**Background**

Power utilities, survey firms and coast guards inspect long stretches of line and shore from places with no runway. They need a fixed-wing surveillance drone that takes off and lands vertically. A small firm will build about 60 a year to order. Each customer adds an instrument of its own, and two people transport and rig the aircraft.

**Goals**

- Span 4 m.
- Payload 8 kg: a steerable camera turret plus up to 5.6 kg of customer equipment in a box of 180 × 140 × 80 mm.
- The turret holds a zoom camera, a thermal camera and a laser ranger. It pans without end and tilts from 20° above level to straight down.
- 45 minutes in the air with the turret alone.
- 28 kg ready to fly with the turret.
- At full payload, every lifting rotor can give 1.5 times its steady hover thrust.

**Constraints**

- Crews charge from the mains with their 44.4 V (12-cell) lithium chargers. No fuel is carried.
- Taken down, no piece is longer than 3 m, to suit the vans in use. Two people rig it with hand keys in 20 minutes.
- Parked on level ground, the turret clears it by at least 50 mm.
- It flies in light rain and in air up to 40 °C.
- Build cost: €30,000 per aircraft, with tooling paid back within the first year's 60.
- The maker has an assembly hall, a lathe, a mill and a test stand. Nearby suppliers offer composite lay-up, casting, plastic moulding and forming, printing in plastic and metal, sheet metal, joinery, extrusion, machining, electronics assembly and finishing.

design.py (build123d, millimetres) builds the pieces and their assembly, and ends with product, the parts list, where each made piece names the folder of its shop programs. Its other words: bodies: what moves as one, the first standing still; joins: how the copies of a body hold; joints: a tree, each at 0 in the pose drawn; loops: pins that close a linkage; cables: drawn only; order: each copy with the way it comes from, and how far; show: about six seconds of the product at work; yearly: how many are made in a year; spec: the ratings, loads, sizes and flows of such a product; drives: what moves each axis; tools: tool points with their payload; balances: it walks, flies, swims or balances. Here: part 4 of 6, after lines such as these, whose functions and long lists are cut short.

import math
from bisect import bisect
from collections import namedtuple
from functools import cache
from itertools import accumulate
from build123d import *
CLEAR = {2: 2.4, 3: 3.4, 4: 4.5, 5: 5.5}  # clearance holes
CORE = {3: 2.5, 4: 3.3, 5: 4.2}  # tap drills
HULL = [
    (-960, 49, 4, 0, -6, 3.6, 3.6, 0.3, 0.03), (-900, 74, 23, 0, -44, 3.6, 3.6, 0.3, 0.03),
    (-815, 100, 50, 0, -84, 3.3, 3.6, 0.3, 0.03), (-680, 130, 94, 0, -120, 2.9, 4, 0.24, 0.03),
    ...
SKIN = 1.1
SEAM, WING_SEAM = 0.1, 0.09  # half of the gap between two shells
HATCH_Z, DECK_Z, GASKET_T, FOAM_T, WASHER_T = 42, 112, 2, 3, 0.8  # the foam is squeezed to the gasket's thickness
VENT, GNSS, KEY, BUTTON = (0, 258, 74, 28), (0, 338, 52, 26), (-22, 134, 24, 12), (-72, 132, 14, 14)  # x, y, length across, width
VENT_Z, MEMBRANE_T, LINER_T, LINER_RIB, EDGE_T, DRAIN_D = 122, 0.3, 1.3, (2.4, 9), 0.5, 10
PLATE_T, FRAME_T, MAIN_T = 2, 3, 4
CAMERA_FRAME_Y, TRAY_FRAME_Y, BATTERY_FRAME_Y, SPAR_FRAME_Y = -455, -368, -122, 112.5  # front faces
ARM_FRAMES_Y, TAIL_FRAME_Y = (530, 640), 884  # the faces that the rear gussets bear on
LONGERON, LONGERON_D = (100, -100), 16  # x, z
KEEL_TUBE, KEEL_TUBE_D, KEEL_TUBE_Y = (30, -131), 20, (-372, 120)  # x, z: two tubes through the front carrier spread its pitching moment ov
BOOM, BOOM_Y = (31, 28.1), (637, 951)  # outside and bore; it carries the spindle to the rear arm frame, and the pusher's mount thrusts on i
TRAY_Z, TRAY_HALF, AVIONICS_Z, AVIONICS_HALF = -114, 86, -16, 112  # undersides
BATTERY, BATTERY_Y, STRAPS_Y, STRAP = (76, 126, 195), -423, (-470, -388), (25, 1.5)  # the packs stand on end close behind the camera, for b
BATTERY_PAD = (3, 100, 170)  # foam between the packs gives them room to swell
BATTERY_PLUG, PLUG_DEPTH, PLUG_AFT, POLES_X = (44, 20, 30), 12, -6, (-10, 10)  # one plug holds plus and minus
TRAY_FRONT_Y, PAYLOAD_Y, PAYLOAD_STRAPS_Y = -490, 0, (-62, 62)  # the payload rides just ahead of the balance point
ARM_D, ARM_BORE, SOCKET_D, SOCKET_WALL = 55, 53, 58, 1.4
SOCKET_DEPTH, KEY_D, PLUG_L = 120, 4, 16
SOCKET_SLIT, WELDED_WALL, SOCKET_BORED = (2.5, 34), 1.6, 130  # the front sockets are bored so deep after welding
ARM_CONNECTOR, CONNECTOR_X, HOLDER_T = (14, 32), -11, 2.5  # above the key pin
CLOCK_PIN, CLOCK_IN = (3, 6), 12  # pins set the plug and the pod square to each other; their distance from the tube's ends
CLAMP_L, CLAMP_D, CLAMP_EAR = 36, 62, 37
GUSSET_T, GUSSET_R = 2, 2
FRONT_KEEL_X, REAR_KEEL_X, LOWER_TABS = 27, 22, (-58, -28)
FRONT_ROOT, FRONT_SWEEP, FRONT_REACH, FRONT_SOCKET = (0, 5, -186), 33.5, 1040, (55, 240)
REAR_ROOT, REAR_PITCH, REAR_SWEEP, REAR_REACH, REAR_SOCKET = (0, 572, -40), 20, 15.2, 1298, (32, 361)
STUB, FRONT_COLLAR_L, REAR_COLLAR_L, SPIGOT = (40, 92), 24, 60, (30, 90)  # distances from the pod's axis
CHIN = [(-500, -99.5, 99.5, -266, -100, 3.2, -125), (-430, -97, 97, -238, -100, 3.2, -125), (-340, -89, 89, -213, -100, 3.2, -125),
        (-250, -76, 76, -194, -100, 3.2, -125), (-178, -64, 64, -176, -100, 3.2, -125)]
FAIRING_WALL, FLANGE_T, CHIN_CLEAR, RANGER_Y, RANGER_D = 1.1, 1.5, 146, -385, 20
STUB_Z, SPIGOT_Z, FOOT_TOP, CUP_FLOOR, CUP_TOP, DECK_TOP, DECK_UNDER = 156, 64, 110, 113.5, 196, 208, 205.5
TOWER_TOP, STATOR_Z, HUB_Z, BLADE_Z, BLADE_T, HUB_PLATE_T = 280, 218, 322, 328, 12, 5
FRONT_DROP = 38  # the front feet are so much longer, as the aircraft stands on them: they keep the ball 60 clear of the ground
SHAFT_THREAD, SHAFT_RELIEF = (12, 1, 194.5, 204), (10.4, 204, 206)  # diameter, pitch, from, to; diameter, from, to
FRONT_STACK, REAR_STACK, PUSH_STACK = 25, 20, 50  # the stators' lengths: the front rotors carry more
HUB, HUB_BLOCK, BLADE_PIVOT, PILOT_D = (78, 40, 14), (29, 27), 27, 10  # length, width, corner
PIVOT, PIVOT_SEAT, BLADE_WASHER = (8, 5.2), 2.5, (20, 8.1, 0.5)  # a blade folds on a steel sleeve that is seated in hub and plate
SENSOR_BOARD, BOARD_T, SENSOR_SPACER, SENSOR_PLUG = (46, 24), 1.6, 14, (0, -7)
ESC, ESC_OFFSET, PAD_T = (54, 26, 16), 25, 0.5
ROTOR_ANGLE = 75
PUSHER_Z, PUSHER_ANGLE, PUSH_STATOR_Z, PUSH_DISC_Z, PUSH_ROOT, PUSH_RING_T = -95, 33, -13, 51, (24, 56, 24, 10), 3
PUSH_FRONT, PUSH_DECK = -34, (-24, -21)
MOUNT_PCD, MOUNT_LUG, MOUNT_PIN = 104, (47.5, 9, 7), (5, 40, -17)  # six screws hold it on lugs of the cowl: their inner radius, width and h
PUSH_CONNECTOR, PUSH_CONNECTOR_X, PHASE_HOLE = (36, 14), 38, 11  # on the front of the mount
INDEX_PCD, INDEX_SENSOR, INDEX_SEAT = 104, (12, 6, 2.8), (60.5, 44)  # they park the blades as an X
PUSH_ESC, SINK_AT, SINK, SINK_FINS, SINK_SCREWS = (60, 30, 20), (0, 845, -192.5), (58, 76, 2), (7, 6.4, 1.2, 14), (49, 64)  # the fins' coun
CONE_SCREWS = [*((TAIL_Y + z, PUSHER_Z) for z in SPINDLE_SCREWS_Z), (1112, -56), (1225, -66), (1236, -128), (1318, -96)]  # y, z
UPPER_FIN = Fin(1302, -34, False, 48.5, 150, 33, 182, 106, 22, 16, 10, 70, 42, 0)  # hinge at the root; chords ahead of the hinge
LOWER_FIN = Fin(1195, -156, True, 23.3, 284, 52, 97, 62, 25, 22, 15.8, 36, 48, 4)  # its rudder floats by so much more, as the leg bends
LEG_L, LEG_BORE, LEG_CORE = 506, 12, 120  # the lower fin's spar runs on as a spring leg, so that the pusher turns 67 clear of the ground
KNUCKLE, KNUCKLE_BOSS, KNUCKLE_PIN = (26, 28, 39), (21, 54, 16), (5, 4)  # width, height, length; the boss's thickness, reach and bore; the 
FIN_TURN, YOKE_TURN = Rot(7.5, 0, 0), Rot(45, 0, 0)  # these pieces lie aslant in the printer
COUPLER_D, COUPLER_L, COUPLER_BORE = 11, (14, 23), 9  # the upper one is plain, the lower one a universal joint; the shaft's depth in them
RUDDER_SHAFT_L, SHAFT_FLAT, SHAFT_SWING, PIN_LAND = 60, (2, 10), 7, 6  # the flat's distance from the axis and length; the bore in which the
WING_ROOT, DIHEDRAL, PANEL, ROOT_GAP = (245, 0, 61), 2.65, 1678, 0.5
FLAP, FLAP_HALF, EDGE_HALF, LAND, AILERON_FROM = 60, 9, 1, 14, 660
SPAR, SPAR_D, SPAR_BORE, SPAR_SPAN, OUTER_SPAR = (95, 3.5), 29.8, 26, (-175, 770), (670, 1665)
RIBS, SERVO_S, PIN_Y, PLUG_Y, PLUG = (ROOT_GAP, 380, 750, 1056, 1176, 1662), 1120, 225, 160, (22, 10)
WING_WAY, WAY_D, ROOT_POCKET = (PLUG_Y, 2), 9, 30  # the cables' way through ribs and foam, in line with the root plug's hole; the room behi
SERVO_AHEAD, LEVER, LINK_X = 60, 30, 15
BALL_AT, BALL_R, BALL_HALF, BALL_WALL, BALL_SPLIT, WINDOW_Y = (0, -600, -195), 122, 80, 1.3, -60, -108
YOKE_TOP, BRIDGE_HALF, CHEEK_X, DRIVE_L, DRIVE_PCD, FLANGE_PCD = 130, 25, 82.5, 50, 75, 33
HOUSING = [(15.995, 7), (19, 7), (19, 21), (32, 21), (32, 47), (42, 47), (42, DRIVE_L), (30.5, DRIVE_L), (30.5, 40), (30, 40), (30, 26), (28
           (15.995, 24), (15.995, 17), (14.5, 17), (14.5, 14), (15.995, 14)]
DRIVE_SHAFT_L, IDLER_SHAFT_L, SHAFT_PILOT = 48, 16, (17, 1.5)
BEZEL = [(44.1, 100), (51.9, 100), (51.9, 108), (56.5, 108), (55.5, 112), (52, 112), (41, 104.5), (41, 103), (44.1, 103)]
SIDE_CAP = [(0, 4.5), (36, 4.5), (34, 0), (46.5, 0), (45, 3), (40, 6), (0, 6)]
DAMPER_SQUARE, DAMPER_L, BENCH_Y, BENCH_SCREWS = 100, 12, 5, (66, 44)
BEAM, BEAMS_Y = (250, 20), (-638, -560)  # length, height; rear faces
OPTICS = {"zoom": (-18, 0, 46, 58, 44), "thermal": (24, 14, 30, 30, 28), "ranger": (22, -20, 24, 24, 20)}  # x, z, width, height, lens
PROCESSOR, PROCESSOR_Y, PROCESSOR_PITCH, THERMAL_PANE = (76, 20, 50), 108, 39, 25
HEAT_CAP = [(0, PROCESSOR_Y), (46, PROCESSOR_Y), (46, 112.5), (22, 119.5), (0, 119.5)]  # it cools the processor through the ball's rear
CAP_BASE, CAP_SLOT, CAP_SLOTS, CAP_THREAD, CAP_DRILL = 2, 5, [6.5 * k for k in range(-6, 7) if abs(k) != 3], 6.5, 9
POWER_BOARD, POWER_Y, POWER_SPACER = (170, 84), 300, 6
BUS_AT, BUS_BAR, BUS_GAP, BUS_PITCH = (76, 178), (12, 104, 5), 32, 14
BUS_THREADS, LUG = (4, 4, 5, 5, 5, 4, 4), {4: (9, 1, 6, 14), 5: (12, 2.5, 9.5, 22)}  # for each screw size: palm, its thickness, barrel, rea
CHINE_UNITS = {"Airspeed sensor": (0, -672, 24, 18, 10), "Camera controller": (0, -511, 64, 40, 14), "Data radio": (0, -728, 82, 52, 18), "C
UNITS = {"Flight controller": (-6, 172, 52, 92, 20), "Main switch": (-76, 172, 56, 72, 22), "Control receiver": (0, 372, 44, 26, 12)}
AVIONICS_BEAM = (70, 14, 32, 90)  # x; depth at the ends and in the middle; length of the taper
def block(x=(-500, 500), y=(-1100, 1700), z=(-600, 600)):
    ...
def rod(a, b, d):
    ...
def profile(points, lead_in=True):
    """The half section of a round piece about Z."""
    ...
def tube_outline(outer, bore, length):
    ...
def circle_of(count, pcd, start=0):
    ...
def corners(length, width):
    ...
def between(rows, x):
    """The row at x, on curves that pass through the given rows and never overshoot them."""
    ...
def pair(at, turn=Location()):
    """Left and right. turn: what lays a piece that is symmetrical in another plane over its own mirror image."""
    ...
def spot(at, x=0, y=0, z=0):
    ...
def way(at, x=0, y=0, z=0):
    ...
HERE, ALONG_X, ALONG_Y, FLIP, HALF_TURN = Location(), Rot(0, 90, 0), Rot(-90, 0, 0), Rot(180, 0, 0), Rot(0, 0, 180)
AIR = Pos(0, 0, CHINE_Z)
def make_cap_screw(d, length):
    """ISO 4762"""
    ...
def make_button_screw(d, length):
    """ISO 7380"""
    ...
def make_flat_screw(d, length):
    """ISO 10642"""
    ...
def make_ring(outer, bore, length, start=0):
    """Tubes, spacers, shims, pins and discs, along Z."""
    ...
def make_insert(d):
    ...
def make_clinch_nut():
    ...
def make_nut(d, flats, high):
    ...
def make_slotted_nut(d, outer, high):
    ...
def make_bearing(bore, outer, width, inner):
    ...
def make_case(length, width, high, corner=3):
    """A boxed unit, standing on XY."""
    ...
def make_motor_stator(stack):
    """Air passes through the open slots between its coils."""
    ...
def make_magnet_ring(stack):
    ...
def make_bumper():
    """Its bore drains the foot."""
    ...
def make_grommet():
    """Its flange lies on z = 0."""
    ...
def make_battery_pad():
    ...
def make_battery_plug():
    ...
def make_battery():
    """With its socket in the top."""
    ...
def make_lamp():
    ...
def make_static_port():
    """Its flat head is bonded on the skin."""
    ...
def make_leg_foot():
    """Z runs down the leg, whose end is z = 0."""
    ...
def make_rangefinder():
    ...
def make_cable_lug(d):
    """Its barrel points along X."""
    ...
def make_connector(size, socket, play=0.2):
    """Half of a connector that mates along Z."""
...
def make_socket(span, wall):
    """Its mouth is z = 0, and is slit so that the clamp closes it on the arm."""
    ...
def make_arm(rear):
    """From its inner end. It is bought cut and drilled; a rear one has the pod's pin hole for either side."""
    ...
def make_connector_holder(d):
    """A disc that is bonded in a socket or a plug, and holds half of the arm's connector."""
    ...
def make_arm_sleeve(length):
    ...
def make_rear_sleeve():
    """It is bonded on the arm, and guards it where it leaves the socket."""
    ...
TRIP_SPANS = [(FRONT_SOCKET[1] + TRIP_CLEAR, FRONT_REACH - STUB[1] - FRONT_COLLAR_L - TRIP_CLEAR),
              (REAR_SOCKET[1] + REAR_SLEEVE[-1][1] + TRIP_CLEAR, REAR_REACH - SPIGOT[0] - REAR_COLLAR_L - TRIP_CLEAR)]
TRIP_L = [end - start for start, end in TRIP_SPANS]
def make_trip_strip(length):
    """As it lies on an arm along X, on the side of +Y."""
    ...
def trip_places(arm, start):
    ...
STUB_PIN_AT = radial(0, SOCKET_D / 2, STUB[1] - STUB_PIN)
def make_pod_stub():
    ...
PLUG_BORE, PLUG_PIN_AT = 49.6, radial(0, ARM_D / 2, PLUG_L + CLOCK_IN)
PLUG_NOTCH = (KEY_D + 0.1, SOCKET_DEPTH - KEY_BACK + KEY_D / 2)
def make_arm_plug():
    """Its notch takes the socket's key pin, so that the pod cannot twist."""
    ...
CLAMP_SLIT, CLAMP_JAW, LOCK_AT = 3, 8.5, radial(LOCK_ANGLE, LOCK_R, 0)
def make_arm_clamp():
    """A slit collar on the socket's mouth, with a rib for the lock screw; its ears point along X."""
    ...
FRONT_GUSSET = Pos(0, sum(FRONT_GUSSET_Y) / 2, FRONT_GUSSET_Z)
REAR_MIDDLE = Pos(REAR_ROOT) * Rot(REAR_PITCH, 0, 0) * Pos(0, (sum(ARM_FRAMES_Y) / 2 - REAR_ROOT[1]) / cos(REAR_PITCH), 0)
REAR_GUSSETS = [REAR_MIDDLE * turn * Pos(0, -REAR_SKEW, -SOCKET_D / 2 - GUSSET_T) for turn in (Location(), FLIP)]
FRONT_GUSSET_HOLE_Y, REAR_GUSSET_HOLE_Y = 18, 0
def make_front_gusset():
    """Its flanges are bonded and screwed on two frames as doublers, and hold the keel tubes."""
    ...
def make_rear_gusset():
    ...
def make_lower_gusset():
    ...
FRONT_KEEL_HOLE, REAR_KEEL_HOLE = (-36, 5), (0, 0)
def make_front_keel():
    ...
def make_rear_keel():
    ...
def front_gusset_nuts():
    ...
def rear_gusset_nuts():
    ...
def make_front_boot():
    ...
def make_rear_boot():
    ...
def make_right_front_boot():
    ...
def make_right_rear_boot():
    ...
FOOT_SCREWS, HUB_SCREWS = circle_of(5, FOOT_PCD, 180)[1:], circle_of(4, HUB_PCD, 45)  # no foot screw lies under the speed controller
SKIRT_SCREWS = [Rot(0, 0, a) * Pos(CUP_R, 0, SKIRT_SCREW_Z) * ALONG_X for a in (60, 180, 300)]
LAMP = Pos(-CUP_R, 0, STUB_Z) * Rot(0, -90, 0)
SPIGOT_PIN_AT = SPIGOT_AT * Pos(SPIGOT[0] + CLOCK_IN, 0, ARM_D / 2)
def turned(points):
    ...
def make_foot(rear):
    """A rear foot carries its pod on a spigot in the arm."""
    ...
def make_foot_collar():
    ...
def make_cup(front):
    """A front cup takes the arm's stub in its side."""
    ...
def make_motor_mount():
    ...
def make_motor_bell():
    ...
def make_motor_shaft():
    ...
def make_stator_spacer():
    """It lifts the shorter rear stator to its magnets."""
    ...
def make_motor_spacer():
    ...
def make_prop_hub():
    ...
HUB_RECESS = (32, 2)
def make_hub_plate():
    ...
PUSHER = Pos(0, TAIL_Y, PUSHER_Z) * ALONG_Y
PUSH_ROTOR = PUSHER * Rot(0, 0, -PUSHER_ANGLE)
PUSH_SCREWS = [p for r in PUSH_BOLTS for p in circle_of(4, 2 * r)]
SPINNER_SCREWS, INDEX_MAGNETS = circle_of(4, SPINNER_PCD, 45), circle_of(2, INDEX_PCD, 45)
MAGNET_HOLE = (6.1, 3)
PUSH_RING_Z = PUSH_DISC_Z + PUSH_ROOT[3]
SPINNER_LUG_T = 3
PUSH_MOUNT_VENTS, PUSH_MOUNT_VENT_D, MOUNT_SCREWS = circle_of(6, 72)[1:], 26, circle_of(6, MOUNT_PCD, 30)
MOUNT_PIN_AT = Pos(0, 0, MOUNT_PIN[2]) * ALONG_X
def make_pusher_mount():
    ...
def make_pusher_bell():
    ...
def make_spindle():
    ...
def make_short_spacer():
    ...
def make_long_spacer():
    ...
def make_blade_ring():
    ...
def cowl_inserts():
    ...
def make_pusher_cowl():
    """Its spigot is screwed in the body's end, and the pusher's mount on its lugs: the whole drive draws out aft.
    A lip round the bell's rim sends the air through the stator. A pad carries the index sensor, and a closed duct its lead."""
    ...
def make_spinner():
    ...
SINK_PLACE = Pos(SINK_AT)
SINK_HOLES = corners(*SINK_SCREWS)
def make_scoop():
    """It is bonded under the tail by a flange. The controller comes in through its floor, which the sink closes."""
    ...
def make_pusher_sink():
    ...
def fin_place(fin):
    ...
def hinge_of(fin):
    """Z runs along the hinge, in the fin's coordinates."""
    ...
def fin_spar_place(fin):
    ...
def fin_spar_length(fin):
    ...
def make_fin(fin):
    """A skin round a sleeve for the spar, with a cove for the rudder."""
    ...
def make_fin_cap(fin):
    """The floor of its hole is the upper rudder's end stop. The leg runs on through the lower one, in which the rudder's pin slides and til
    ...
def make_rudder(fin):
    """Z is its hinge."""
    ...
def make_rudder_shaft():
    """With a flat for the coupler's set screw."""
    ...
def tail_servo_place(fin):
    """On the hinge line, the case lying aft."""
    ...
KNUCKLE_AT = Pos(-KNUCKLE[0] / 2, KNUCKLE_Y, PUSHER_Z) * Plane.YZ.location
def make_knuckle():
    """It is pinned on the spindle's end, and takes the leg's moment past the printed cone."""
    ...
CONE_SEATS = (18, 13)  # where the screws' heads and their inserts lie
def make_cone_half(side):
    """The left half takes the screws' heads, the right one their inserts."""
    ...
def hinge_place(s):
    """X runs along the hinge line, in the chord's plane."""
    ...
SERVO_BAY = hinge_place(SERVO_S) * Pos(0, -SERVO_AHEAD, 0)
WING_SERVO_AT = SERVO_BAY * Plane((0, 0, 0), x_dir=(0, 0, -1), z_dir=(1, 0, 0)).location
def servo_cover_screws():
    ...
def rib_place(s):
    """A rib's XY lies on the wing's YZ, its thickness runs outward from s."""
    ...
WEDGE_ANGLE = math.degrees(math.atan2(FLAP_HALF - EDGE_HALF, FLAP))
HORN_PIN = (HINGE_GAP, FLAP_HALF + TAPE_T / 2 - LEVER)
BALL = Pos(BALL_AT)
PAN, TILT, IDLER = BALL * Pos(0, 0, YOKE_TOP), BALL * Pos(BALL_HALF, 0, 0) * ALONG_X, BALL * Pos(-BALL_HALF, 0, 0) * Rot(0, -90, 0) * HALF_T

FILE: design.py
FLANGE_SCREWS, DRIVE_SCREWS, DRIVE_THREADS = circle_of(4, FLANGE_PCD, 45), circle_of(4, DRIVE_PCD, 45), circle_of(4, DRIVE_PCD)
CAMERA_SPACER = tube_outline(23.6, 20.1, 3)
HOUSING_WAYS = ((-24, 0, 7), (38.5, 5))  # cable holes: in the floor (x, y, d) and in the wall (height, d)
COVER_SCREW = (BALL_SPLIT - 9, 0)
BENCH = BALL * across(BENCH_Y + PLATE_T)


def camera_shaft_outline(length):
    """A spigot centres its flange. The idler has no shoulder at its one bearing, so that it floats there."""
    (pilot, deep), (step, r) = SHAFT_PILOT, (7, 10) if length == DRIVE_SHAFT_L else (6, 9.99)
    return [(6.5, -deep), (pilot / 2, -deep), (pilot / 2, 0), (21, 0), (21, 3), (11.8, 3), (11.8, step), (r, step), (r, length), (6.5, length)]


def pilot_seat(at):
    return rod(spot(at, z=-SHAFT_PILOT[1] - 0.3), spot(at), SHAFT_PILOT[0] + 0.1)


def camera_thread(length):
    return 20, 1, length - 9, length


@cache
def make_camera_shaft(length):
    with BuildPart() as part:
        revolve(profile(camera_shaft_outline(length)), Axis.Z)
        with Locations(FLANGE_SCREWS):
            Hole(CLEAR[3] / 2)
    return part.part


@cache
def make_camera_housing():
    (x, y, d), (height, side) = HOUSING_WAYS
    with BuildPart() as part:
        revolve(profile(HOUSING), Axis.Z)
        with Locations(DRIVE_SCREWS):
            Hole(CLEAR[3] / 2)
        with Locations(DRIVE_THREADS):
            Hole(1.5)
        add([rod((x, y, 20), (x, y, 25), d), rod((-20, 0, height), (-35, 0, height), side)], mode=Mode.SUBTRACT)
    return part.part


@cache
def make_camera_spacer():
    return turned(CAMERA_SPACER)


@cache
def make_bezel():
    return turned(BEZEL)


@cache
def make_heat_cap():
    """Z runs aft. Its fins stand upright, and the processor is screwed into its two thick ones."""
    with BuildPart() as part:
        revolve(profile(HEAT_CAP, False), Axis.Z)
        with BuildSketch(Plane.XY.offset(PROCESSOR_Y + CAP_BASE)):
            with Locations([(x, 0) for x in CAP_SLOTS]):
                Rectangle(CAP_SLOT, 100)
        extrude(amount=20, mode=Mode.SUBTRACT)
        for size, depth in ((3, CAP_THREAD), (CORE[3], CAP_DRILL)):
            add([rod((x, y, PROCESSOR_Y), (x, y, PROCESSOR_Y + depth), size) for x, y in circle_of(2, PROCESSOR_PITCH)], mode=Mode.SUBTRACT)
    return part.part


def ball(wall=0.0):
    return Solid.make_sphere(BALL_R - wall, Plane.YZ) & block(x=(wall - BALL_HALF, BALL_HALF - wall))


@cache
def make_ball():
    """The rear of the ball, with pads for both shafts and bosses for what it holds."""
    inner, (bench_x, bench_z) = BALL_HALF - BALL_WALL, BENCH_SCREWS
    bench_y, cap_d = BENCH_Y + PLATE_T, 2 * HEAT_CAP[1][0]
    with BuildPart() as part:
        add((HALF_TURN * ball()) & block(y=(BALL_SPLIT, 200)))
        bosses = [rod((0, PROCESSOR_Y - 1.5, 0), (0, BALL_R, 0), cap_d + 3.4)]
        bosses += [rod((s * (BALL_HALF - 6), 0, 0), (s * BALL_HALF, 0, 0), 44) for s in (1, -1)]
        bosses += [block(sorted((i * (bench_x - 5), i * BALL_HALF)), (bench_y, bench_y + 8), (j * bench_z - 5, j * bench_z + 5)) for i in (1, -1) for j in (1, -1)]
        add((HALF_TURN * ball(BALL_WALL)).cut(*bosses), mode=Mode.SUBTRACT)
        for s in (1, -1):
            add(block(sorted((s * (inner - 5), s * (inner + 0.5))), (BALL_SPLIT + 0.2, BALL_SPLIT + 8), (-12, 12)))
            add(block(sorted((s * (inner - 5), s * (inner - 0.1))), (COVER_SCREW[0] - 6, BALL_SPLIT + 1), (-12, 12)))
            add(rod((s * (inner - 6), *COVER_SCREW), (s * inner, *COVER_SCREW), 4), mode=Mode.SUBTRACT)
            add([rod((s * (BALL_HALF - 7), y, z), (s * BALL_HALF, y, z), 4) for y, z in FLANGE_SCREWS], mode=Mode.SUBTRACT)
            add(pilot_seat(Pos(s * BALL_HALF, 0, 0) * Rot(0, 90 * s, 0)), mode=Mode.SUBTRACT)
        add([rod((0, PROCESSOR_Y, 0), (0, BALL_R, 0), cap_d + 0.2), rod((0, PROCESSOR_Y - 2, 0), (0, BALL_R, 0), cap_d - 2)], mode=Mode.SUBTRACT)
        add([rod((x, bench_y, z), (x, bench_y + 8, z), 4) for x, z in corners(2 * bench_x, 2 * bench_z)], mode=Mode.SUBTRACT)
        add(rod((-BALL_HALF, 0, 0), (7 - BALL_HALF, 0, 0), 13), mode=Mode.SUBTRACT)
    return part.part


@cache
def make_ball_cover():
    with BuildPart() as part:
        add(ball() & block(y=(WINDOW_Y, BALL_SPLIT - SEAM)))
        add(ball(BALL_WALL) & block(y=(WINDOW_Y + 5, 0)), mode=Mode.SUBTRACT)
        add([rod((0, 0, 0), (0, -BALL_R, 0), 2 * BEZEL[1][0] + 0.3), rod((-BALL_R, *COVER_SCREW), (BALL_R, *COVER_SCREW), CLEAR[3])], mode=Mode.SUBTRACT)
    return part.part


def bench_screws():
    return [(OPTICS[name][0] + x, OPTICS[name][1] + z) for name in OPTICS for x, z in optic_screws(name)]


@cache
def make_optical_bench():
    x, z = BENCH_SCREWS
    shape = window([(x + 6, -z - 7), (x + 6, 7 - z), (46, -26), (46, 26), (x + 6, z - 7), (x + 6, z + 7)], 4)
    return plate(shape, PLATE_T, holes=[(u, v, CLEAR[3]) for u, v in bench_screws() + corners(2 * x, 2 * z)] + [(*OPTICS[name][:2], d) for name, d in zip(OPTICS, (20, 7, 5))])


@cache
def make_yoke():
    """Two cheeks that carry on the ball's curve, and a bridge over it with a groove for the cables."""
    end, step = BALL_HALF + DRIVE_L - 3, 104
    rim = lambda x, r=BALL_R: (math.sqrt(r * r - x * x), x)
    inner = BALL_R - 1.6
    with BuildPart() as part:
        with BuildSketch(Plane.XZ):
            with BuildLine():
                RadiusArc(rim(CHEEK_X), rim(step), -BALL_R)
                Polyline(rim(step), (61, step), (60, step + 6), (47, end), (32.3, end), (32.3, end - 5), (47.6, end - 5), (58.4, step + 5.4), (59.4, step - 1.6), rim(step - 1.6, inner))
                RadiusArc(rim(step - 1.6, inner), rim(CHEEK_X, inner), inner)
                Line(rim(CHEEK_X, inner), rim(CHEEK_X))
            make_face()
        cheek = revolve(axis=Axis.Z, mode=Mode.PRIVATE)
        cheek = cheek.cut(*(rod((x, y, end - 6), (x, y, end), 4) for x, y in DRIVE_SCREWS))
        bridge = Solid.make_sphere(BALL_R + 10, Plane.YZ) & block((-100, 100), (-BRIDGE_HALF, BRIDGE_HALF), (50, YOKE_TOP))
        bridge += rod((0, 0, YOKE_TOP - 10), (0, 0, YOKE_TOP), 46)
        bridge -= Solid.make_sphere(BALL_R + 2, Plane.YZ) & block(x=(-CHEEK_X, CHEEK_X))
        add(bridge - Solid.make_sphere(BALL_R - 0.8, Plane.YZ))
        add([ALONG_X * cheek, Rot(0, -90, 0) * cheek])
        add(Solid.make_sphere(BALL_R + 6, Plane.YZ) & block((-96, 96), (-4, 4), (50, 200)), mode=Mode.SUBTRACT)
        add([rod((x, y, 110), (x, y, YOKE_TOP), d) for x, y, d in [(0, 0, 13), *((x, y, 4) for x, y in FLANGE_SCREWS)]], mode=Mode.SUBTRACT)
        add(pilot_seat(Pos(0, 0, YOKE_TOP)), mode=Mode.SUBTRACT)
        add(part.part.moved(YOKE_TURN), mode=Mode.REPLACE)
    return part.part


@cache
def make_side_cap():
    """Its perforated face airs the drive."""
    mesh = [(7 * (i + j % 2 / 2), 6.06 * j) for i in range(-5, 6) for j in range(-5, 6)]
    with BuildPart() as part:
        revolve(profile(SIDE_CAP, False), Axis.Z)
        with Locations([p for p in mesh if math.hypot(*p) < 31.5]):
            Hole(1.6, 10)
        with Locations([(x, y, SIDE_CAP[-1][1]) for x, y in DRIVE_SCREWS]):
            CounterBoreHole(CLEAR[3] / 2, 3.2, 3)
    return part.part


@cache
def make_camera_plate():
    """A lid for the pan drive, with an arm to each damper."""
    dampers = corners(DAMPER_SQUARE, DAMPER_SQUARE)
    with BuildSketch() as star:
        Circle(DRIVE_PCD / 2 + 6)
        for corner in dampers[:2]:
            SlotCenterPoint((0, 0), corner, 24)
    return plate(star.face(), PLATE_T, holes=[(0, 0, 13.2), *((x, y, CLEAR[3]) for x, y in DRIVE_THREADS), *((x, y, CLEAR[4]) for x, y in dampers)])


# ---------------------------------------------------------------- places of the copies, left before right
def on(places, *offsets):
    """Each offset from each place."""
    return [at * offset for at in places for offset in offsets]


def at_height(points, z):
    return [Pos(x, y, z) for x, y in points]


ARMS = FRONT_ARMS + REAR_ARMS
MOUTHS = [arm * Pos(span[1], 0, 0) * ALONG_X for arm, span in zip(ARMS, [FRONT_SOCKET] * 2 + [REAR_SOCKET] * 2)]
PODS = [pod_place(arm, FRONT_REACH, STUB_Z) for arm in FRONT_ARMS] + [pod_place(arm, REAR_REACH, SPIGOT_Z) for arm in REAR_ARMS]
ROTORS = [Pos(pod.position) * Rot(0, 0, ROTOR_ANGLE) for pod in PODS]
HANDS = (-1, 1, 1, -1)  # seen from above, 1 turns anticlockwise
CLAMPS = on(MOUTHS, Pos(0, 0, -CLAMP_L / 2))
CLAMP_SCREWS, LOCK_SCREWS, ARM_PLUGS = on(CLAMPS, Pos(CLAMP_EAR, CLAMP_JAW, 0) * ALONG_Y), on(CLAMPS, LOCK_AT), on(MOUTHS, Pos(0, 0, -SOCKET_DEPTH))
ARM_CONNECTORS = on(ARM_PLUGS, Pos(CONNECTOR_X, 0, 0))
STUBS = on(FRONT_ARMS, Pos(FRONT_REACH - STUB[1], 0, 0) * ALONG_X)
CLOCK_PINS = [at for plug, pod in zip(ARM_PLUGS, on(STUBS, STUB_PIN_AT) + on(PODS[2:], SPIGOT_PIN_AT)) for at in (plug * PLUG_PIN_AT, pod)]
TRIPS = [at for k, arm in enumerate(ARMS) for at in trip_places(arm, TRIP_SPANS[k // 2][0])]
BLADE_SEATS = [Rot(0, 0, a) * Pos(BLADE_PIVOT, 0, BLADE_Z + BLADE_T / 2) for a in (0, 180)]
PIVOTS = on(ROTORS, *BLADE_SEATS)
STATORS = [pod * Pos(0, 0, STATOR_Z + (FRONT_STACK - REAR_STACK) * (k > 1)) for k, pod in enumerate(PODS)]
BEARING_W, LOCK_NUT = 7, {12: (12, 21, 7.6), 25: (25, 38, 10.5)}
PLATE_Z, SENSOR_Z, NUT_Z = BLADE_Z + BLADE_T, DECK_UNDER - SENSOR_SPACER - BOARD_T, DECK_UNDER - 1 - LOCK_NUT[12][2]
MOTOR_BEARINGS = [Pos(0, 0, z) for z in (DECK_UNDER, TOWER_TOP - BEARING_W)]
ESC_SEAT = Pos(-ESC_OFFSET, 0, CUP_FLOOR) * Rot(0, 0, 90)
PUSH_ESC_AT = SINK_PLACE * Rot(0, 0, 90)
PUSH_CONNECTOR_AT = PUSHER * Pos(PUSH_CONNECTOR_X, 0, PUSH_DECK[0] - 16) * FLIP * Rot(0, 0, 90)
PUSH_BEARINGS_Z = (46, 81)
INDEX_AT = PUSHER * Pos(INDEX_SEAT[0], 0, INDEX_SEAT[1]) * Rot(0, -90, 0)

LONGERON_Y = (CAMERA_FRAME_Y - 6, ARM_FRAMES_Y[1] + FRAME_T + 6)
COVER_SCREWS = hatch_screws() + deck_screws()
UNDER_SKIN = Pos(0, 0, -SKIN - 0.05)
POST_SEATS = [hatch_screws()[0] * UNDER_SKIN, *(at * UNDER_SKIN * turn for at, turn in zip(COVER_SCREWS[1:], [HERE, HALF_TURN] * 3))]
CARRIER_NUTS = front_gusset_nuts() + rear_gusset_nuts()
KEELS = [at * rib_place(s * x - GUSSET_T / 2) for at, x in ((Pos(0, 0, FRONT_ROOT[2]), FRONT_KEEL_X), (REAR_MIDDLE, REAR_KEEL_X)) for s in (1, -1)]
GROMMETS = [*(at * Pos(hole) * face for at, hole, face in zip(KEELS, [FRONT_KEEL_HOLE] * 2 + [REAR_KEEL_HOLE] * 2, (FLIP, Pos(0, 0, GUSSET_T), Pos(0, 0, GUSSET_T), FLIP))),
            FRONT_GUSSET * Pos(0, FRONT_GUSSET_HOLE_Y, GUSSET_T), REAR_GUSSETS[1] * Pos(0, REAR_GUSSET_HOLE_Y) * FLIP]
CARRIER_SCREWS = [at * Pos(0, 0, -(GUSSET_T + t)) * FLIP for at, t in zip(CARRIER_NUTS, [FRAME_T] * 4 + [MAIN_T] * 4 + [FRAME_T] * 8)]
AVIONICS_TOP, BATTERY_Z = AVIONICS_Z + PLATE_T, TRAY_Z + PLATE_T
BUS_BARS = [Pos(BUS_AT[0] + s * BUS_GAP / 2, BUS_AT[1], AVIONICS_TOP + 6) for s in (-1, 1)]
LUGS = [bar * Pos(x, y, BUS_BAR[2]) * turn for bar, turn in zip(BUS_BARS, (HALF_TURN, HERE)) for x, y, _ in bus_holes()]
LUGS_OF = {d: [at for at, size in zip(LUGS, 2 * BUS_THREADS) if size == d] for d in LUG}
BATTERIES = pair(Pos((BATTERY[0] + BATTERY_PAD[0]) / 2 + 0.05, BATTERY_Y, BATTERY_Z))
BATTERY_PLUGS = on(BATTERIES, Pos(0, PLUG_AFT, BATTERY[2] - PLUG_DEPTH))
POWER_Z = AVIONICS_TOP + POWER_SPACER
POWER_AT = Pos(0, POWER_Y, POWER_Z) * HALF_TURN
RANGER_AT = Pos(0, RANGER_Y, between(CHIN, RANGER_Y)[3] + 1)

FINS = (UPPER_FIN, LOWER_FIN)
HINGES = [fin_place(fin) * hinge_of(fin) for fin in FINS]
TAIL_SERVOS = [tail_servo_place(fin) for fin in FINS]
COUPLERS = [at * Pos(0, 0, TAIL_SERVO.above + 0.5) * turn for at, turn in zip(TAIL_SERVOS, (HALF_TURN, HERE))]
RUDDER_SHAFTS = [at * Pos(0, 0, length - COUPLER_BORE) for at, length in zip(COUPLERS, COUPLER_L)]
CONE_HOLES = [Pos(0, y, z) for y, z in CONE_SCREWS]
LEG_AT = fin_place(LOWER_FIN) * fin_spar_place(LOWER_FIN)

WINGS = pair(WING)
SPAR_AT = SLEEVE * Pos(SPAR_SPAN[0], 0, 0) * ALONG_X
WING_SERVOS = pair(WING * WING_SERVO_AT)
SERVO_COVER_SCREWS = [places[k] for k in range(2) for places in (pair(WING * at) for at in servo_cover_screws())]
SERVO_ARM = WING * WING_SERVO_AT * Pos(0, 0, WING_SERVO.above + 0.5)
LINK_ENDS = [(WING * SERVO_BAY * Pos(LINK_X, 0, -LEVER)).position, (WING * hinge_place(SERVO_S) * Pos(LINK_X, *HORN_PIN)).position]
CLEVISES = [Plane(a, way(WING * SERVO_BAY, x=1), b - a).location for a, b in (LINK_ENDS, LINK_ENDS[::-1])]
LINK_L = (LINK_ENDS[1] - LINK_ENDS[0]).length
TAPE_AT = WING * hinge_place((AILERON_FROM + PANEL) / 2) * Pos(0, 0, FLAP_HALF) * Rot(-WEDGE_ANGLE, 0, 0)
ROOT_PLUG_AT = WING * rib_place(ROOT_GAP) * Pos(WING_WAY)

DRIVES = [PAN, TILT, IDLER]
CABLE_BUSHES = on(DRIVES, Pos(-HOUSING[3][0] - 0.5, 0, HOUSING_WAYS[1][0]) * ALONG_X)
FORWARD = BALL * across(0)
CAMERA_BEARINGS = on(DRIVES, Pos(0, 0, 7), Pos(0, 0, 17))[:-1]
CAMERA_PLATE_AT = PAN * Pos(0, 0, DRIVE_L)
DAMPERS = on([CAMERA_PLATE_AT], *at_height(corners(DAMPER_SQUARE, DAMPER_SQUARE), PLATE_T))
FLANGE_INSERTS = on(DRIVES, *at_height(FLANGE_SCREWS, 0))
CHEEK_INSERTS = on(DRIVES[1:], *at_height(DRIVE_SCREWS, DRIVE_L - 3))
BENCH_INSERTS = on([BENCH], *at_height(corners(*(2 * v for v in BENCH_SCREWS)), 0))
PROCESSOR_AT = BALL * across(PROCESSOR_Y)
PROCESSOR_SCREWS = on([PROCESSOR_AT], *at_height(circle_of(2, PROCESSOR_PITCH), PROCESSOR[1]))
BALL_SCREWS = pair(BALL * Pos(BALL_HALF, *COVER_SCREW) * ALONG_X)
BALL_INSERTS = FLANGE_INSERTS[4:] + BENCH_INSERTS + on(BALL_SCREWS, Pos(0, 0, -BALL_WALL - 0.1))


def make_unit(row):
    return make_case(*row[2:])


def make_deck_unit(row, high):
    return make_case(*row[2:], high, row[3] / 2)


def make_membrane():
    return make_case(*VENT[2:], MEMBRANE_T, 4)


if __name__ == "__main__":
    assembly = Compound(children=[
        AIR * make_belly_shell(),  # Belly shell-1
        AIR * make_nose_shell(),  # Nose shell-1
        AIR * make_side_shell(),  # Left side shell-1
        AIR * make_right_side_shell(),  # Right side shell-1
        AIR * make_seam_rail("keel", 0),  # Front keel rail-1
        AIR * make_seam_rail("keel", 1),  # Middle keel rail-1
        AIR * make_seam_rail("keel", 2),  # Rear keel rail-1
        AIR * make_seam_rail("spine", 0),  # Front spine rail-1
        AIR * make_seam_rail("spine", 1),  # Rear spine rail-1
        AIR * make_splice(),  # Left splice-1
        AIR * make_right_splice(),  # Right splice-1
        AIR * make_chine_rail(0),  # Left front chine rail-1
        AIR * make_right_chine_rail(0),  # Right front chine rail-1
        AIR * make_chine_rail(1),  # Left middle chine rail-1
        AIR * make_right_chine_rail(1),  # Right middle chine rail-1
        AIR * make_chine_rail(2),  # Left rear chine rail-1
        AIR * make_right_chine_rail(2),  # Right rear chine rail-1
        AIR * make_spine_cover(0),  # Front spine cover-1
        AIR * make_spine_cover(1),  # Rear spine cover-1
        AIR * make_shoulder(),  # Left shoulder-1
        AIR * make_right_shoulder(),  # Right shoulder-1
        AIR * make_shoulder_tail(),  # Left shoulder tail-1
        AIR * make_right_shoulder_tail(),  # Right shoulder tail-1
        AIR * make_hatch(),  # Hatch-1
        AIR * make_hook(0),  # Left front hook-1
        AIR * make_right_hook(0),  # Right front hook-1
        AIR * make_hook(1),  # Left rear hook-1
        AIR * make_right_hook(1),  # Right rear hook-1
        AIR * make_deck(),  # Deck-1
        AIR * make_liner("hatch"),  # Hatch liner-1
        AIR * make_liner("front deck"),  # Front deck liner-1
        AIR * make_liner("rear deck"),  # Rear deck liner-1
        AIR * make_nose_tip(),  # Nose tip-1
        AIR * Pos(0, HULL[0][0] + 2, -2) * ALONG_Y * make_ring(4, 1.5, 20),  # Pitot probe-1
        *[AIR * at * make_static_port() for at in static_ports()],  # Static port
        AIR * make_chin_fairing(),  # Chin fairing-1
        AIR * RANGER_AT * make_rangefinder(),  # Rangefinder-1
        AIR * across(CAMERA_FRAME_Y + PLATE_T) * make_camera_frame(),  # Camera frame-1
        AIR * across(TRAY_FRAME_Y + PLATE_T) * make_tray_frame(),  # Tray frame-1
        AIR * across(BATTERY_FRAME_Y + FRAME_T) * make_battery_frame(),  # Battery frame-1
        AIR * across(MAIN_T / 2) * make_main_frame(),  # Main frame-1
        AIR * across(SPAR_FRAME_Y + FRAME_T) * make_spar_frame(),  # Spar frame-1
        AIR * across(ARM_FRAMES_Y[0]) * make_front_arm_frame(),  # Front arm frame-1
        AIR * across(ARM_FRAMES_Y[1] + FRAME_T) * make_rear_arm_frame(),  # Rear arm frame-1
        AIR * across(TAIL_FRAME_Y + FRAME_T) * make_tail_frame(),  # Tail frame-1
        *[AIR * at * make_ring(LONGERON_D, LONGERON_D - 2, LONGERON_Y[1] - LONGERON_Y[0]) for at in pair(Pos(LONGERON[0], LONGERON_Y[0], LONGERON[1]) * ALONG_Y)],  # Longeron
        *[AIR * at * make_ring(KEEL_TUBE_D, KEEL_TUBE_D - 2, KEEL_TUBE_Y[1] - KEEL_TUBE_Y[0]) for at in pair(Pos(KEEL_TUBE[0], KEEL_TUBE_Y[0], KEEL_TUBE[1]) * ALONG_Y)],  # Keel tube
        AIR * Pos(0, BOOM_Y[0], PUSHER_Z) * ALONG_Y * make_ring(*BOOM, BOOM_Y[1] - BOOM_Y[0]),  # Tail boom-1
        AIR * Pos(0, 0, -PLATE_T / 2) * make_chine_plate(),  # Chine plate-1
        *[AIR * Pos(0, 0, PLATE_T / 2) * across(y) * make_camera_beam() for y in BEAMS_Y],  # Camera beam
        AIR * Pos(0, 0, TRAY_Z) * make_battery_tray(),  # Battery tray-1
        *[AIR * at * make_cleat() for at in CLEATS],  # Cleat
        AIR * Pos(0, 0, AVIONICS_Z) * make_avionics_plate(),  # Avionics plate-1
        *[AIR * Pos(0, 0, AVIONICS_Z) * rib_place(s * AVIONICS_BEAM[0] - PLATE_T / 2) * make_avionics_beam() for s in (1, -1)],  # Avionics beam
        AIR * Pos(0, 0, DECK_Z - PLATE_T) * make_deck_sill(),  # Deck sill-1
        AIR * Pos(0, 0, DECK_Z) * make_deck_gasket(),  # Deck gasket-1
        AIR * Pos(0, 0, HATCH_Z - GASKET_T) * make_hatch_gasket(),  # Hatch gasket-1
        AIR * across(-MAIN_T / 2) * make_arch_gasket(),  # Arch gasket-1
        AIR * POST_SEATS[0] * make_hatch_post(),  # Hatch post-1
        *[AIR * at * make_hatch_lug() for at in POST_SEATS[1:3]],  # Hatch lug
        *[AIR * at * make_deck_post(0) for at in POST_SEATS[3:5]],  # Front deck post
        *[AIR * at * make_deck_post(1) for at in POST_SEATS[5:]],  # Rear deck post
        *[AIR * at * make_insert(3) for at in POST_SEATS],  # Cover insert
        *[AIR * at * make_ring(7, 3.1, WASHER_T) for at in COVER_SCREWS],  # Sealing washer
        *[AIR * at * Pos(0, 0, WASHER_T) * make_button_screw(3, 6) for at in COVER_SCREWS],  # Cover screw
        AIR * make_breather(),  # Breather-1
        AIR * Pos(*VENT[:2], VENT_Z - LINER_T - MEMBRANE_T) * make_membrane(),  # Vent membrane-1
        AIR * Pos(*GNSS[:2], DECK_Z) * make_deck_unit(GNSS, 17),  # Satellite receiver-1
        AIR * Pos(*KEY[:2], DECK_Z) * make_deck_unit(KEY, 29),  # Isolator key-1
        AIR * Pos(*BUTTON[:2], DECK_Z) * make_deck_unit(BUTTON, 24),  # Arming button-1

        *[AIR * at * make_battery() for at in BATTERIES],  # Battery
        AIR * Pos(0, BATTERY_Y, BATTERY_Z + BATTERY[2] / 2) * make_battery_pad(),  # Battery pad-1
        *[AIR * at * make_battery_plug() for at in BATTERY_PLUGS],  # Battery plug
        *[AIR * Pos(0, y, TRAY_Z) * make_strap(BATTERY[2]) for y in STRAPS_Y],  # Battery strap
        *[AIR * Pos(0, y, TRAY_Z) * make_strap(0) for y in PAYLOAD_STRAPS_Y],  # Payload strap
        AIR * Pos(*UNITS["Main switch"][:2], AVIONICS_TOP) * make_unit(UNITS["Main switch"]),  # Main switch-1
        AIR * Pos(*UNITS["Flight controller"][:2], AVIONICS_TOP) * make_unit(UNITS["Flight controller"]),  # Flight controller-1

        AIR * Pos(*CHINE_UNITS["Data radio"][:2], PLATE_T / 2) * make_unit(CHINE_UNITS["Data radio"]),  # Data radio-1
        AIR * Pos(*CHINE_UNITS["Compass"][:2], PLATE_T / 2) * make_unit(CHINE_UNITS["Compass"]),  # Compass-1
        AIR * Pos(*UNITS["Control receiver"][:2], AVIONICS_TOP) * make_unit(UNITS["Control receiver"]),  # Control receiver-1
        AIR * Pos(*CHINE_UNITS["Airspeed sensor"][:2], PLATE_T / 2) * make_unit(CHINE_UNITS["Airspeed sensor"]),  # Airspeed sensor-1
        AIR * Pos(*CHINE_UNITS["Camera controller"][:2], PLATE_T / 2) * make_unit(CHINE_UNITS["Camera controller"]),  # Camera controller-1
        AIR * Pos(*BUS_AT, AVIONICS_TOP) * make_bus_holder(),  # Bus holder-1
        *[AIR * at * make_bus_bar() for at in BUS_BARS],  # Bus bar
        *[AIR * at * make_cable_lug(4) for at in LUGS_OF[4]],  # Cable lug
        *[AIR * at * make_cable_lug(5) for at in LUGS_OF[5]],  # Main lug
        *[AIR * at * Pos(0, 0, LUG[4][1]) * make_button_screw(4, 6) for at in LUGS_OF[4]],  # Lug screw
        *[AIR * at * Pos(0, 0, LUG[5][1]) * make_button_screw(5, 8) for at in LUGS_OF[5]],  # Main lug screw
        AIR * POWER_AT * make_power_board(),  # Power board-1
        *[AIR * at * make_ring(6, 3.2, POWER_SPACER) for at in at_height(power_holes(), AVIONICS_TOP)],  # Board spacer
        *[AIR * at * make_cap_screw(3, 14) for at in at_height(power_holes(), POWER_Z + BOARD_T)],  # Board screw
        *[AIR * at * FLIP * make_nut(3, 5.5, 2.4) for at in at_height(power_holes(), AVIONICS_Z)],  # Board nut

        *[AIR * at * make_socket(FRONT_SOCKET, WELDED_WALL) for at in MOUTHS[:2]],  # Front socket
        *[AIR * at * make_socket(REAR_SOCKET, SOCKET_WALL) for at in MOUTHS[2:]],  # Rear socket
        AIR * FRONT_GUSSET * make_front_gusset(),  # Front gusset-1
        AIR * Pos(0, 0, FRONT_GUSSET_Z - SOCKET_D - GUSSET_T) * make_lower_gusset(),  # Lower gusset-1
        *[AIR * at * make_rear_gusset() for at in REAR_GUSSETS],  # Rear gusset
        *[AIR * at * make_front_keel() for at in KEELS[:2]],  # Front keel
        *[AIR * at * make_rear_keel() for at in KEELS[2:]],  # Rear keel
        *[AIR * at * make_grommet() for at in GROMMETS],  # Grommet
        *[AIR * at * make_clinch_nut() for at in CARRIER_NUTS],  # Clinch nut
        *[AIR * at * make_button_screw(4, 8) for at in CARRIER_SCREWS],  # Carrier screw
        *[AIR * at * Pos(0, -SOCKET_D / 2, -KEY_BACK) * ALONG_Y * make_ring(KEY_D, 0, SOCKET_D) for at in MOUTHS],  # Key pin
        *[AIR * at * Pos(0, 0, -2 - HOLDER_T) * make_connector_holder(SOCKET_BORE - 0.2) for at in ARM_PLUGS],  # Receptacle holder
        *[AIR * at * Pos(0, 0, -0.2) * make_connector(ARM_CONNECTOR, True) for at in ARM_CONNECTORS],  # Arm receptacle
        AIR * ARMS[0] * make_front_boot(),  # Left front boot-1
        AIR * ARMS[1] * make_right_front_boot(),  # Right front boot-1
        AIR * ARMS[2] * make_rear_boot(),  # Left rear boot-1
        AIR * ARMS[3] * make_right_rear_boot(),  # Right rear boot-1
        *[AIR * at * make_arm_clamp() for at in CLAMPS[:2]],  # Front clamp
        *[AIR * at * make_arm_clamp() for at in CLAMPS[2:]],  # Rear clamp
        *[AIR * at * make_cap_screw(4, 16) for at in CLAMP_SCREWS],  # Clamp screw
        *[AIR * at * make_button_screw(4, 10) for at in LOCK_SCREWS],  # Lock screw
        *[AIR * at * make_arm_plug() for at in ARM_PLUGS],  # Arm plug
        *[AIR * at * Pos(0, 0, PLUG_NOTCH[1] + 1) * make_connector_holder(PLUG_BORE - 0.2) for at in ARM_PLUGS],  # Connector holder
        *[AIR * at * make_connector(ARM_CONNECTOR, False) for at in ARM_CONNECTORS],  # Arm connector
        *[AIR * at * Pos(0, 0, PLUG_L) * make_arm(False) for at in ARM_PLUGS[:2]],  # Front arm
        *[AIR * at * Pos(0, 0, PLUG_L) * make_arm(True) for at in ARM_PLUGS[2:]],  # Rear arm
        *[AIR * at * Pos(0, 0, -CLOCK_PIN[1] - 0.1) * make_ring(CLOCK_PIN[0], 0, CLOCK_PIN[1]) for at in CLOCK_PINS],  # Clocking pin
        *[AIR * at * make_pod_stub() for at in STUBS],  # Pod stub
        *[AIR * at * Pos(FRONT_REACH - STUB[1] - FRONT_COLLAR_L, 0, 0) * ALONG_X * make_arm_sleeve(FRONT_COLLAR_L) for at in FRONT_ARMS],  # Front collar
        *[AIR * at * Pos(REAR_REACH - SPIGOT[0] - REAR_COLLAR_L, 0, 0) * ALONG_X * make_arm_sleeve(REAR_COLLAR_L) for at in REAR_ARMS],  # Rear collar
        *[AIR * at * make_rear_sleeve() for at in MOUTHS[2:]],  # Rear sleeve
        *[AIR * at * make_trip_strip(TRIP_L[0]) for at in TRIPS[:4]],  # Front trip strip
        *[AIR * at * make_trip_strip(TRIP_L[1]) for at in TRIPS[4:]],  # Rear trip strip

        *[AIR * at * make_foot(False) for at in PODS[:2]],  # Front foot
        *[AIR * at * make_foot(True) for at in PODS[2:]],  # Rear foot
        *[AIR * at * make_bumper() for at in on(PODS[:2], Pos(0, 0, -FRONT_DROP)) + PODS[2:]],  # Bumper
        *[AIR * at * make_foot_collar() for at in PODS],  # Foot collar
        *[AIR * at * make_insert(4) for at in on(PODS, *at_height(FOOT_SCREWS, FOOT_TOP))],  # Foot insert
        *[AIR * at * make_flat_screw(4, 10) for at in on(PODS, *at_height(FOOT_SCREWS, CUP_FLOOR))],  # Foot screw
        *[AIR * at * make_cup(True) for at in PODS[:2]],  # Front cup
        *[AIR * at * make_cup(False) for at in PODS[2:]],  # Rear cup
        *[AIR * at * LAMP * make_lamp() for at in PODS],  # Pod lamp
        *[AIR * at * make_case(*ESC[:2], PAD_T) for at in on(PODS, ESC_SEAT)],  # Thermal pad
        *[AIR * at * Pos(0, 0, PAD_T) * make_case(*ESC) for at in on(PODS, ESC_SEAT)],  # Speed controller
        *[AIR * at * make_motor_mount() for at in PODS],  # Motor mount
        *[AIR * at * make_button_screw(3, 5) for at in on(PODS, *SKIRT_SCREWS)],  # Skirt screw
        *[AIR * at * make_motor_stator(FRONT_STACK) for at in STATORS[:2]],  # Long motor stator
        *[AIR * at * make_motor_stator(REAR_STACK) for at in STATORS[2:]],  # Motor stator
        *[AIR * at * Pos(0, 0, STATOR_Z) * make_stator_spacer() for at in PODS[2:]],  # Stator spacer
        *[AIR * at * Pos(0, 0, -1) * make_magnet_ring(FRONT_STACK) for at in STATORS[:2]],  # Long magnet ring
        *[AIR * at * Pos(0, 0, -1) * make_magnet_ring(REAR_STACK) for at in STATORS[2:]],  # Magnet ring
        *[AIR * at * make_bearing(15, 28, BEARING_W, False) for at in on(PODS, *MOTOR_BEARINGS)],  # Motor bearing outer
        *[AIR * at * make_bearing(15, 28, BEARING_W, True) for at in on(PODS, *MOTOR_BEARINGS)],  # Motor bearing inner
        *[AIR * at * Pos(0, 0, DECK_UNDER + BEARING_W) * make_motor_spacer() for at in ROTORS],  # Motor spacer
        *[AIR * at * make_motor_shaft() for at in ROTORS],  # Motor shaft
        *[AIR * at * Pos(0, 0, DECK_UNDER - 1) * make_ring(18, 12.1, 1) for at in ROTORS],  # Shaft shim
        *[AIR * at * Pos(0, 0, NUT_Z) * make_slotted_nut(*LOCK_NUT[12]) for at in ROTORS],  # Shaft nut
        *[AIR * at * make_ring(6, 0, 3) for at in on(ROTORS, Pos(0, 0, SHAFT_THREAD[2])) + on([PUSH_ROTOR], *at_height(INDEX_MAGNETS, PUSH_DISC_Z - MAGNET_HOLE[1]))],  # Sensor magnet
        *[AIR * at * Pos(0, 0, SENSOR_Z) * make_sensor_board() for at in PODS],  # Sensor board
        *[AIR * at * make_ring(6, 3.2, SENSOR_SPACER) for at in on(PODS, *at_height(SENSOR_HOLES, SENSOR_Z + BOARD_T))],  # Sensor spacer
        *[AIR * at * FLIP * make_cap_screw(3, 20) for at in on(PODS, *at_height(SENSOR_HOLES, SENSOR_Z))],  # Sensor screw
        *[AIR * at * make_motor_bell() for at in ROTORS],  # Motor bell
        *[AIR * at * Pos(0, 0, HUB_Z) * make_prop_hub() for at in ROTORS],  # Propeller hub
        *[AIR * at * make_ring(*PIVOT, BLADE_T + 2 * PIVOT_SEAT, -BLADE_T / 2 - PIVOT_SEAT) for at in PIVOTS],  # Blade sleeve
        *[AIR * at * make_ring(*BLADE_WASHER, BLADE_T / 2 - BLADE_WASHER[2]) for at in on(PIVOTS, FLIP, HERE)],  # Blade washer
        *[AIR * at * make_lift_blade(-1) for at in on(ROTORS[::3], *BLADE_SEATS)],  # Clockwise blade
        *[AIR * at * make_lift_blade(1) for at in on(ROTORS[1:3], *BLADE_SEATS)],  # Anticlockwise blade
        *[AIR * at * Pos(0, 0, PLATE_Z) * make_hub_plate() for at in ROTORS],  # Hub plate
        *[AIR * at * make_cap_screw(3, 30) for at in on(ROTORS, *at_height(HUB_SCREWS, PLATE_Z + HUB_PLATE_T - HUB_RECESS[1]))],  # Hub screw
        *[AIR * at * Pos(0, 0, BLADE_T / 2 + HUB_PLATE_T) * make_button_screw(5, 30) for at in PIVOTS],  # Blade screw
        *[AIR * at * Pos(0, 0, HUB_Z - BLADE_Z - BLADE_T / 2) * FLIP * Rot(0, 0, 30) * make_nut(5, 8, 6.2) for at in PIVOTS],  # Blade nut

        AIR * PUSHER * make_pusher_mount(),  # Pusher mount-1
        AIR * PUSHER * make_spindle(),  # Spindle-1
        AIR * PUSHER * make_pusher_cowl(),  # Pusher cowl-1
        *[AIR * at * make_insert(3) for at in cowl_inserts()],  # Cowl insert
        *[AIR * at * make_button_screw(3, 5) for at in cowl_screws()],  # Cowl screw
        AIR * PUSHER * MOUNT_PIN_AT * Pos(0, 0, -MOUNT_PIN[1] / 2) * make_ring(MOUNT_PIN[0], 0, MOUNT_PIN[1]),  # Mount pin-1
        *[AIR * PUSHER * at * make_insert(3) for at in at_height(MOUNT_SCREWS, PUSH_DECK[0])],  # Mount insert
        *[AIR * PUSHER * at * make_button_screw(3, 8) for at in at_height(MOUNT_SCREWS, PUSH_DECK[1])],  # Mount screw
        AIR * make_scoop(),  # Scoop-1
        AIR * SINK_PLACE * make_pusher_sink(),  # Pusher sink-1
        *[AIR * SINK_PLACE * at * FLIP * make_insert(3) for at in at_height(SINK_HOLES, 0)],  # Sink insert
        *[AIR * SINK_PLACE * at * FLIP * make_button_screw(3, 6) for at in at_height(SINK_HOLES, -SINK[2])],  # Sink screw
        AIR * PUSH_ESC_AT * make_case(*PUSH_ESC[:2], PAD_T),  # Pusher thermal pad-1
        AIR * PUSH_ESC_AT * Pos(0, 0, PAD_T) * make_case(*PUSH_ESC),  # Pusher controller-1
        AIR * PUSH_CONNECTOR_AT * make_connector(PUSH_CONNECTOR, True, 0),  # Pusher receptacle-1
        AIR * PUSH_CONNECTOR_AT * make_connector(PUSH_CONNECTOR, False),  # Pusher connector-1
        AIR * INDEX_AT * make_case(*INDEX_SENSOR, 1),  # Index sensor-1
        AIR * PUSHER * Pos(0, 0, PUSH_STATOR_Z) * make_motor_stator(PUSH_STACK),  # Pusher stator-1
        AIR * PUSH_ROTOR * Pos(0, 0, PUSH_STATOR_Z - 1) * make_magnet_ring(PUSH_STACK),  # Pusher magnet ring-1
        *[AIR * PUSHER * Pos(0, 0, z) * make_short_spacer() for z in (PUSH_BEARINGS_Z[0] - BEARING_W, PUSH_BEARINGS_Z[1] + BEARING_W)],  # Short spacer
        AIR * PUSHER * Pos(0, 0, PUSH_BEARINGS_Z[0] + BEARING_W) * make_long_spacer(),  # Long spacer-1
        *[AIR * PUSHER * Pos(0, 0, z) * make_bearing(25, 37, BEARING_W, False) for z in PUSH_BEARINGS_Z],  # Pusher bearing outer
        *[AIR * PUSHER * Pos(0, 0, z) * make_bearing(25, 37, BEARING_W, True) for z in PUSH_BEARINGS_Z],  # Pusher bearing inner
        AIR * PUSHER * Pos(0, 0, PUSH_BEARINGS_Z[1] + 2 * BEARING_W) * make_slotted_nut(*LOCK_NUT[25]),  # Spindle nut-1
        AIR * PUSH_ROTOR * make_pusher_bell(),  # Pusher bell-1
        *[AIR * PUSH_ROTOR * Rot(0, 0, 90 * k) * Pos(0, 0, PUSH_DISC_Z + PUSH_ROOT[3] / 2) * FLIP * make_pusher_blade() for k in range(4)],  # Pusher blade
        AIR * PUSH_ROTOR * Pos(0, 0, PUSH_RING_Z) * make_blade_ring(),  # Blade ring-1
        *[AIR * PUSH_ROTOR * at * make_cap_screw(4, 18) for at in at_height(PUSH_SCREWS, PUSH_RING_Z + PUSH_RING_T)],  # Pusher blade screw
        AIR * PUSH_ROTOR * make_spinner(),  # Spinner-1
        *[AIR * PUSH_ROTOR * at * make_cap_screw(3, 6) for at in at_height(SPINNER_SCREWS, PUSH_RING_Z + PUSH_RING_T + SPINNER_LUG_T)],  # Spinner screw

        AIR * KNUCKLE_AT * make_knuckle(),  # Knuckle-1
        AIR * KNUCKLE_AT * Pos(KNUCKLE_PIN[1], 0, 0) * make_ring(KNUCKLE_PIN[0], 0, KNUCKLE[0]),  # Knuckle pin-1
        AIR * make_cone_half(1),  # Left tail cone-1
        AIR * make_cone_half(-1),  # Right tail cone-1
        *[AIR * at * Pos(-CONE_SEATS[1], 0, 0) * ALONG_X * make_insert(3) for at in CONE_HOLES],  # Cone insert
        *[AIR * at * Pos(CONE_SEATS[0], 0, 0) * ALONG_X * make_cap_screw(3, 35) for at in CONE_HOLES],  # Cone screw
        *[AIR * at * make_servo_case(TAIL_SERVO) for at in TAIL_SERVOS],  # Tail servo
        *[AIR * at * Pos(0, 0, TAIL_SERVO.above) * make_servo_output() for at in TAIL_SERVOS],  # Tail servo output
        AIR * COUPLERS[0] * make_coupler(COUPLER_L[0]),  # Coupler-1
        AIR * COUPLERS[1] * make_coupler(COUPLER_L[1]),  # Universal joint-1
        *[AIR * at * Pos(SHAFT_FLAT[0] + 3, 0, COUPLER_BORE / 2) * ALONG_X * make_ring(3, 0, 3, -3) for at in RUDDER_SHAFTS],  # Coupler screw
        *[AIR * at * make_rudder_shaft() for at in RUDDER_SHAFTS],  # Rudder shaft
        AIR * fin_place(UPPER_FIN) * fin_spar_place(UPPER_FIN) * make_ring(UPPER_FIN.spar_d, UPPER_FIN.spar_d - 2, fin_spar_length(UPPER_FIN)),  # Upper fin spar-1
        AIR * LEG_AT * make_ring(LOWER_FIN.spar_d, LEG_BORE, LEG_L),  # Lower fin spar-1
        AIR * LEG_AT * make_ring(LEG_BORE - 0.2, 0, LEG_CORE),  # Leg core-1
        AIR * LEG_AT * Pos(0, 0, LEG_L) * make_leg_foot(),  # Leg foot-1
        AIR * fin_place(UPPER_FIN) * FIN_TURN.inverse() * make_fin(UPPER_FIN),  # Upper fin-1
        AIR * fin_place(LOWER_FIN) * FIN_TURN.inverse() * make_fin(LOWER_FIN),  # Lower fin-1
        AIR * fin_place(UPPER_FIN) * make_fin_cap(UPPER_FIN),  # Fin cap-1
        AIR * fin_place(LOWER_FIN) * make_fin_cap(LOWER_FIN),  # Tail skid-1
        AIR * HINGES[0] * make_rudder(UPPER_FIN),  # Upper rudder-1
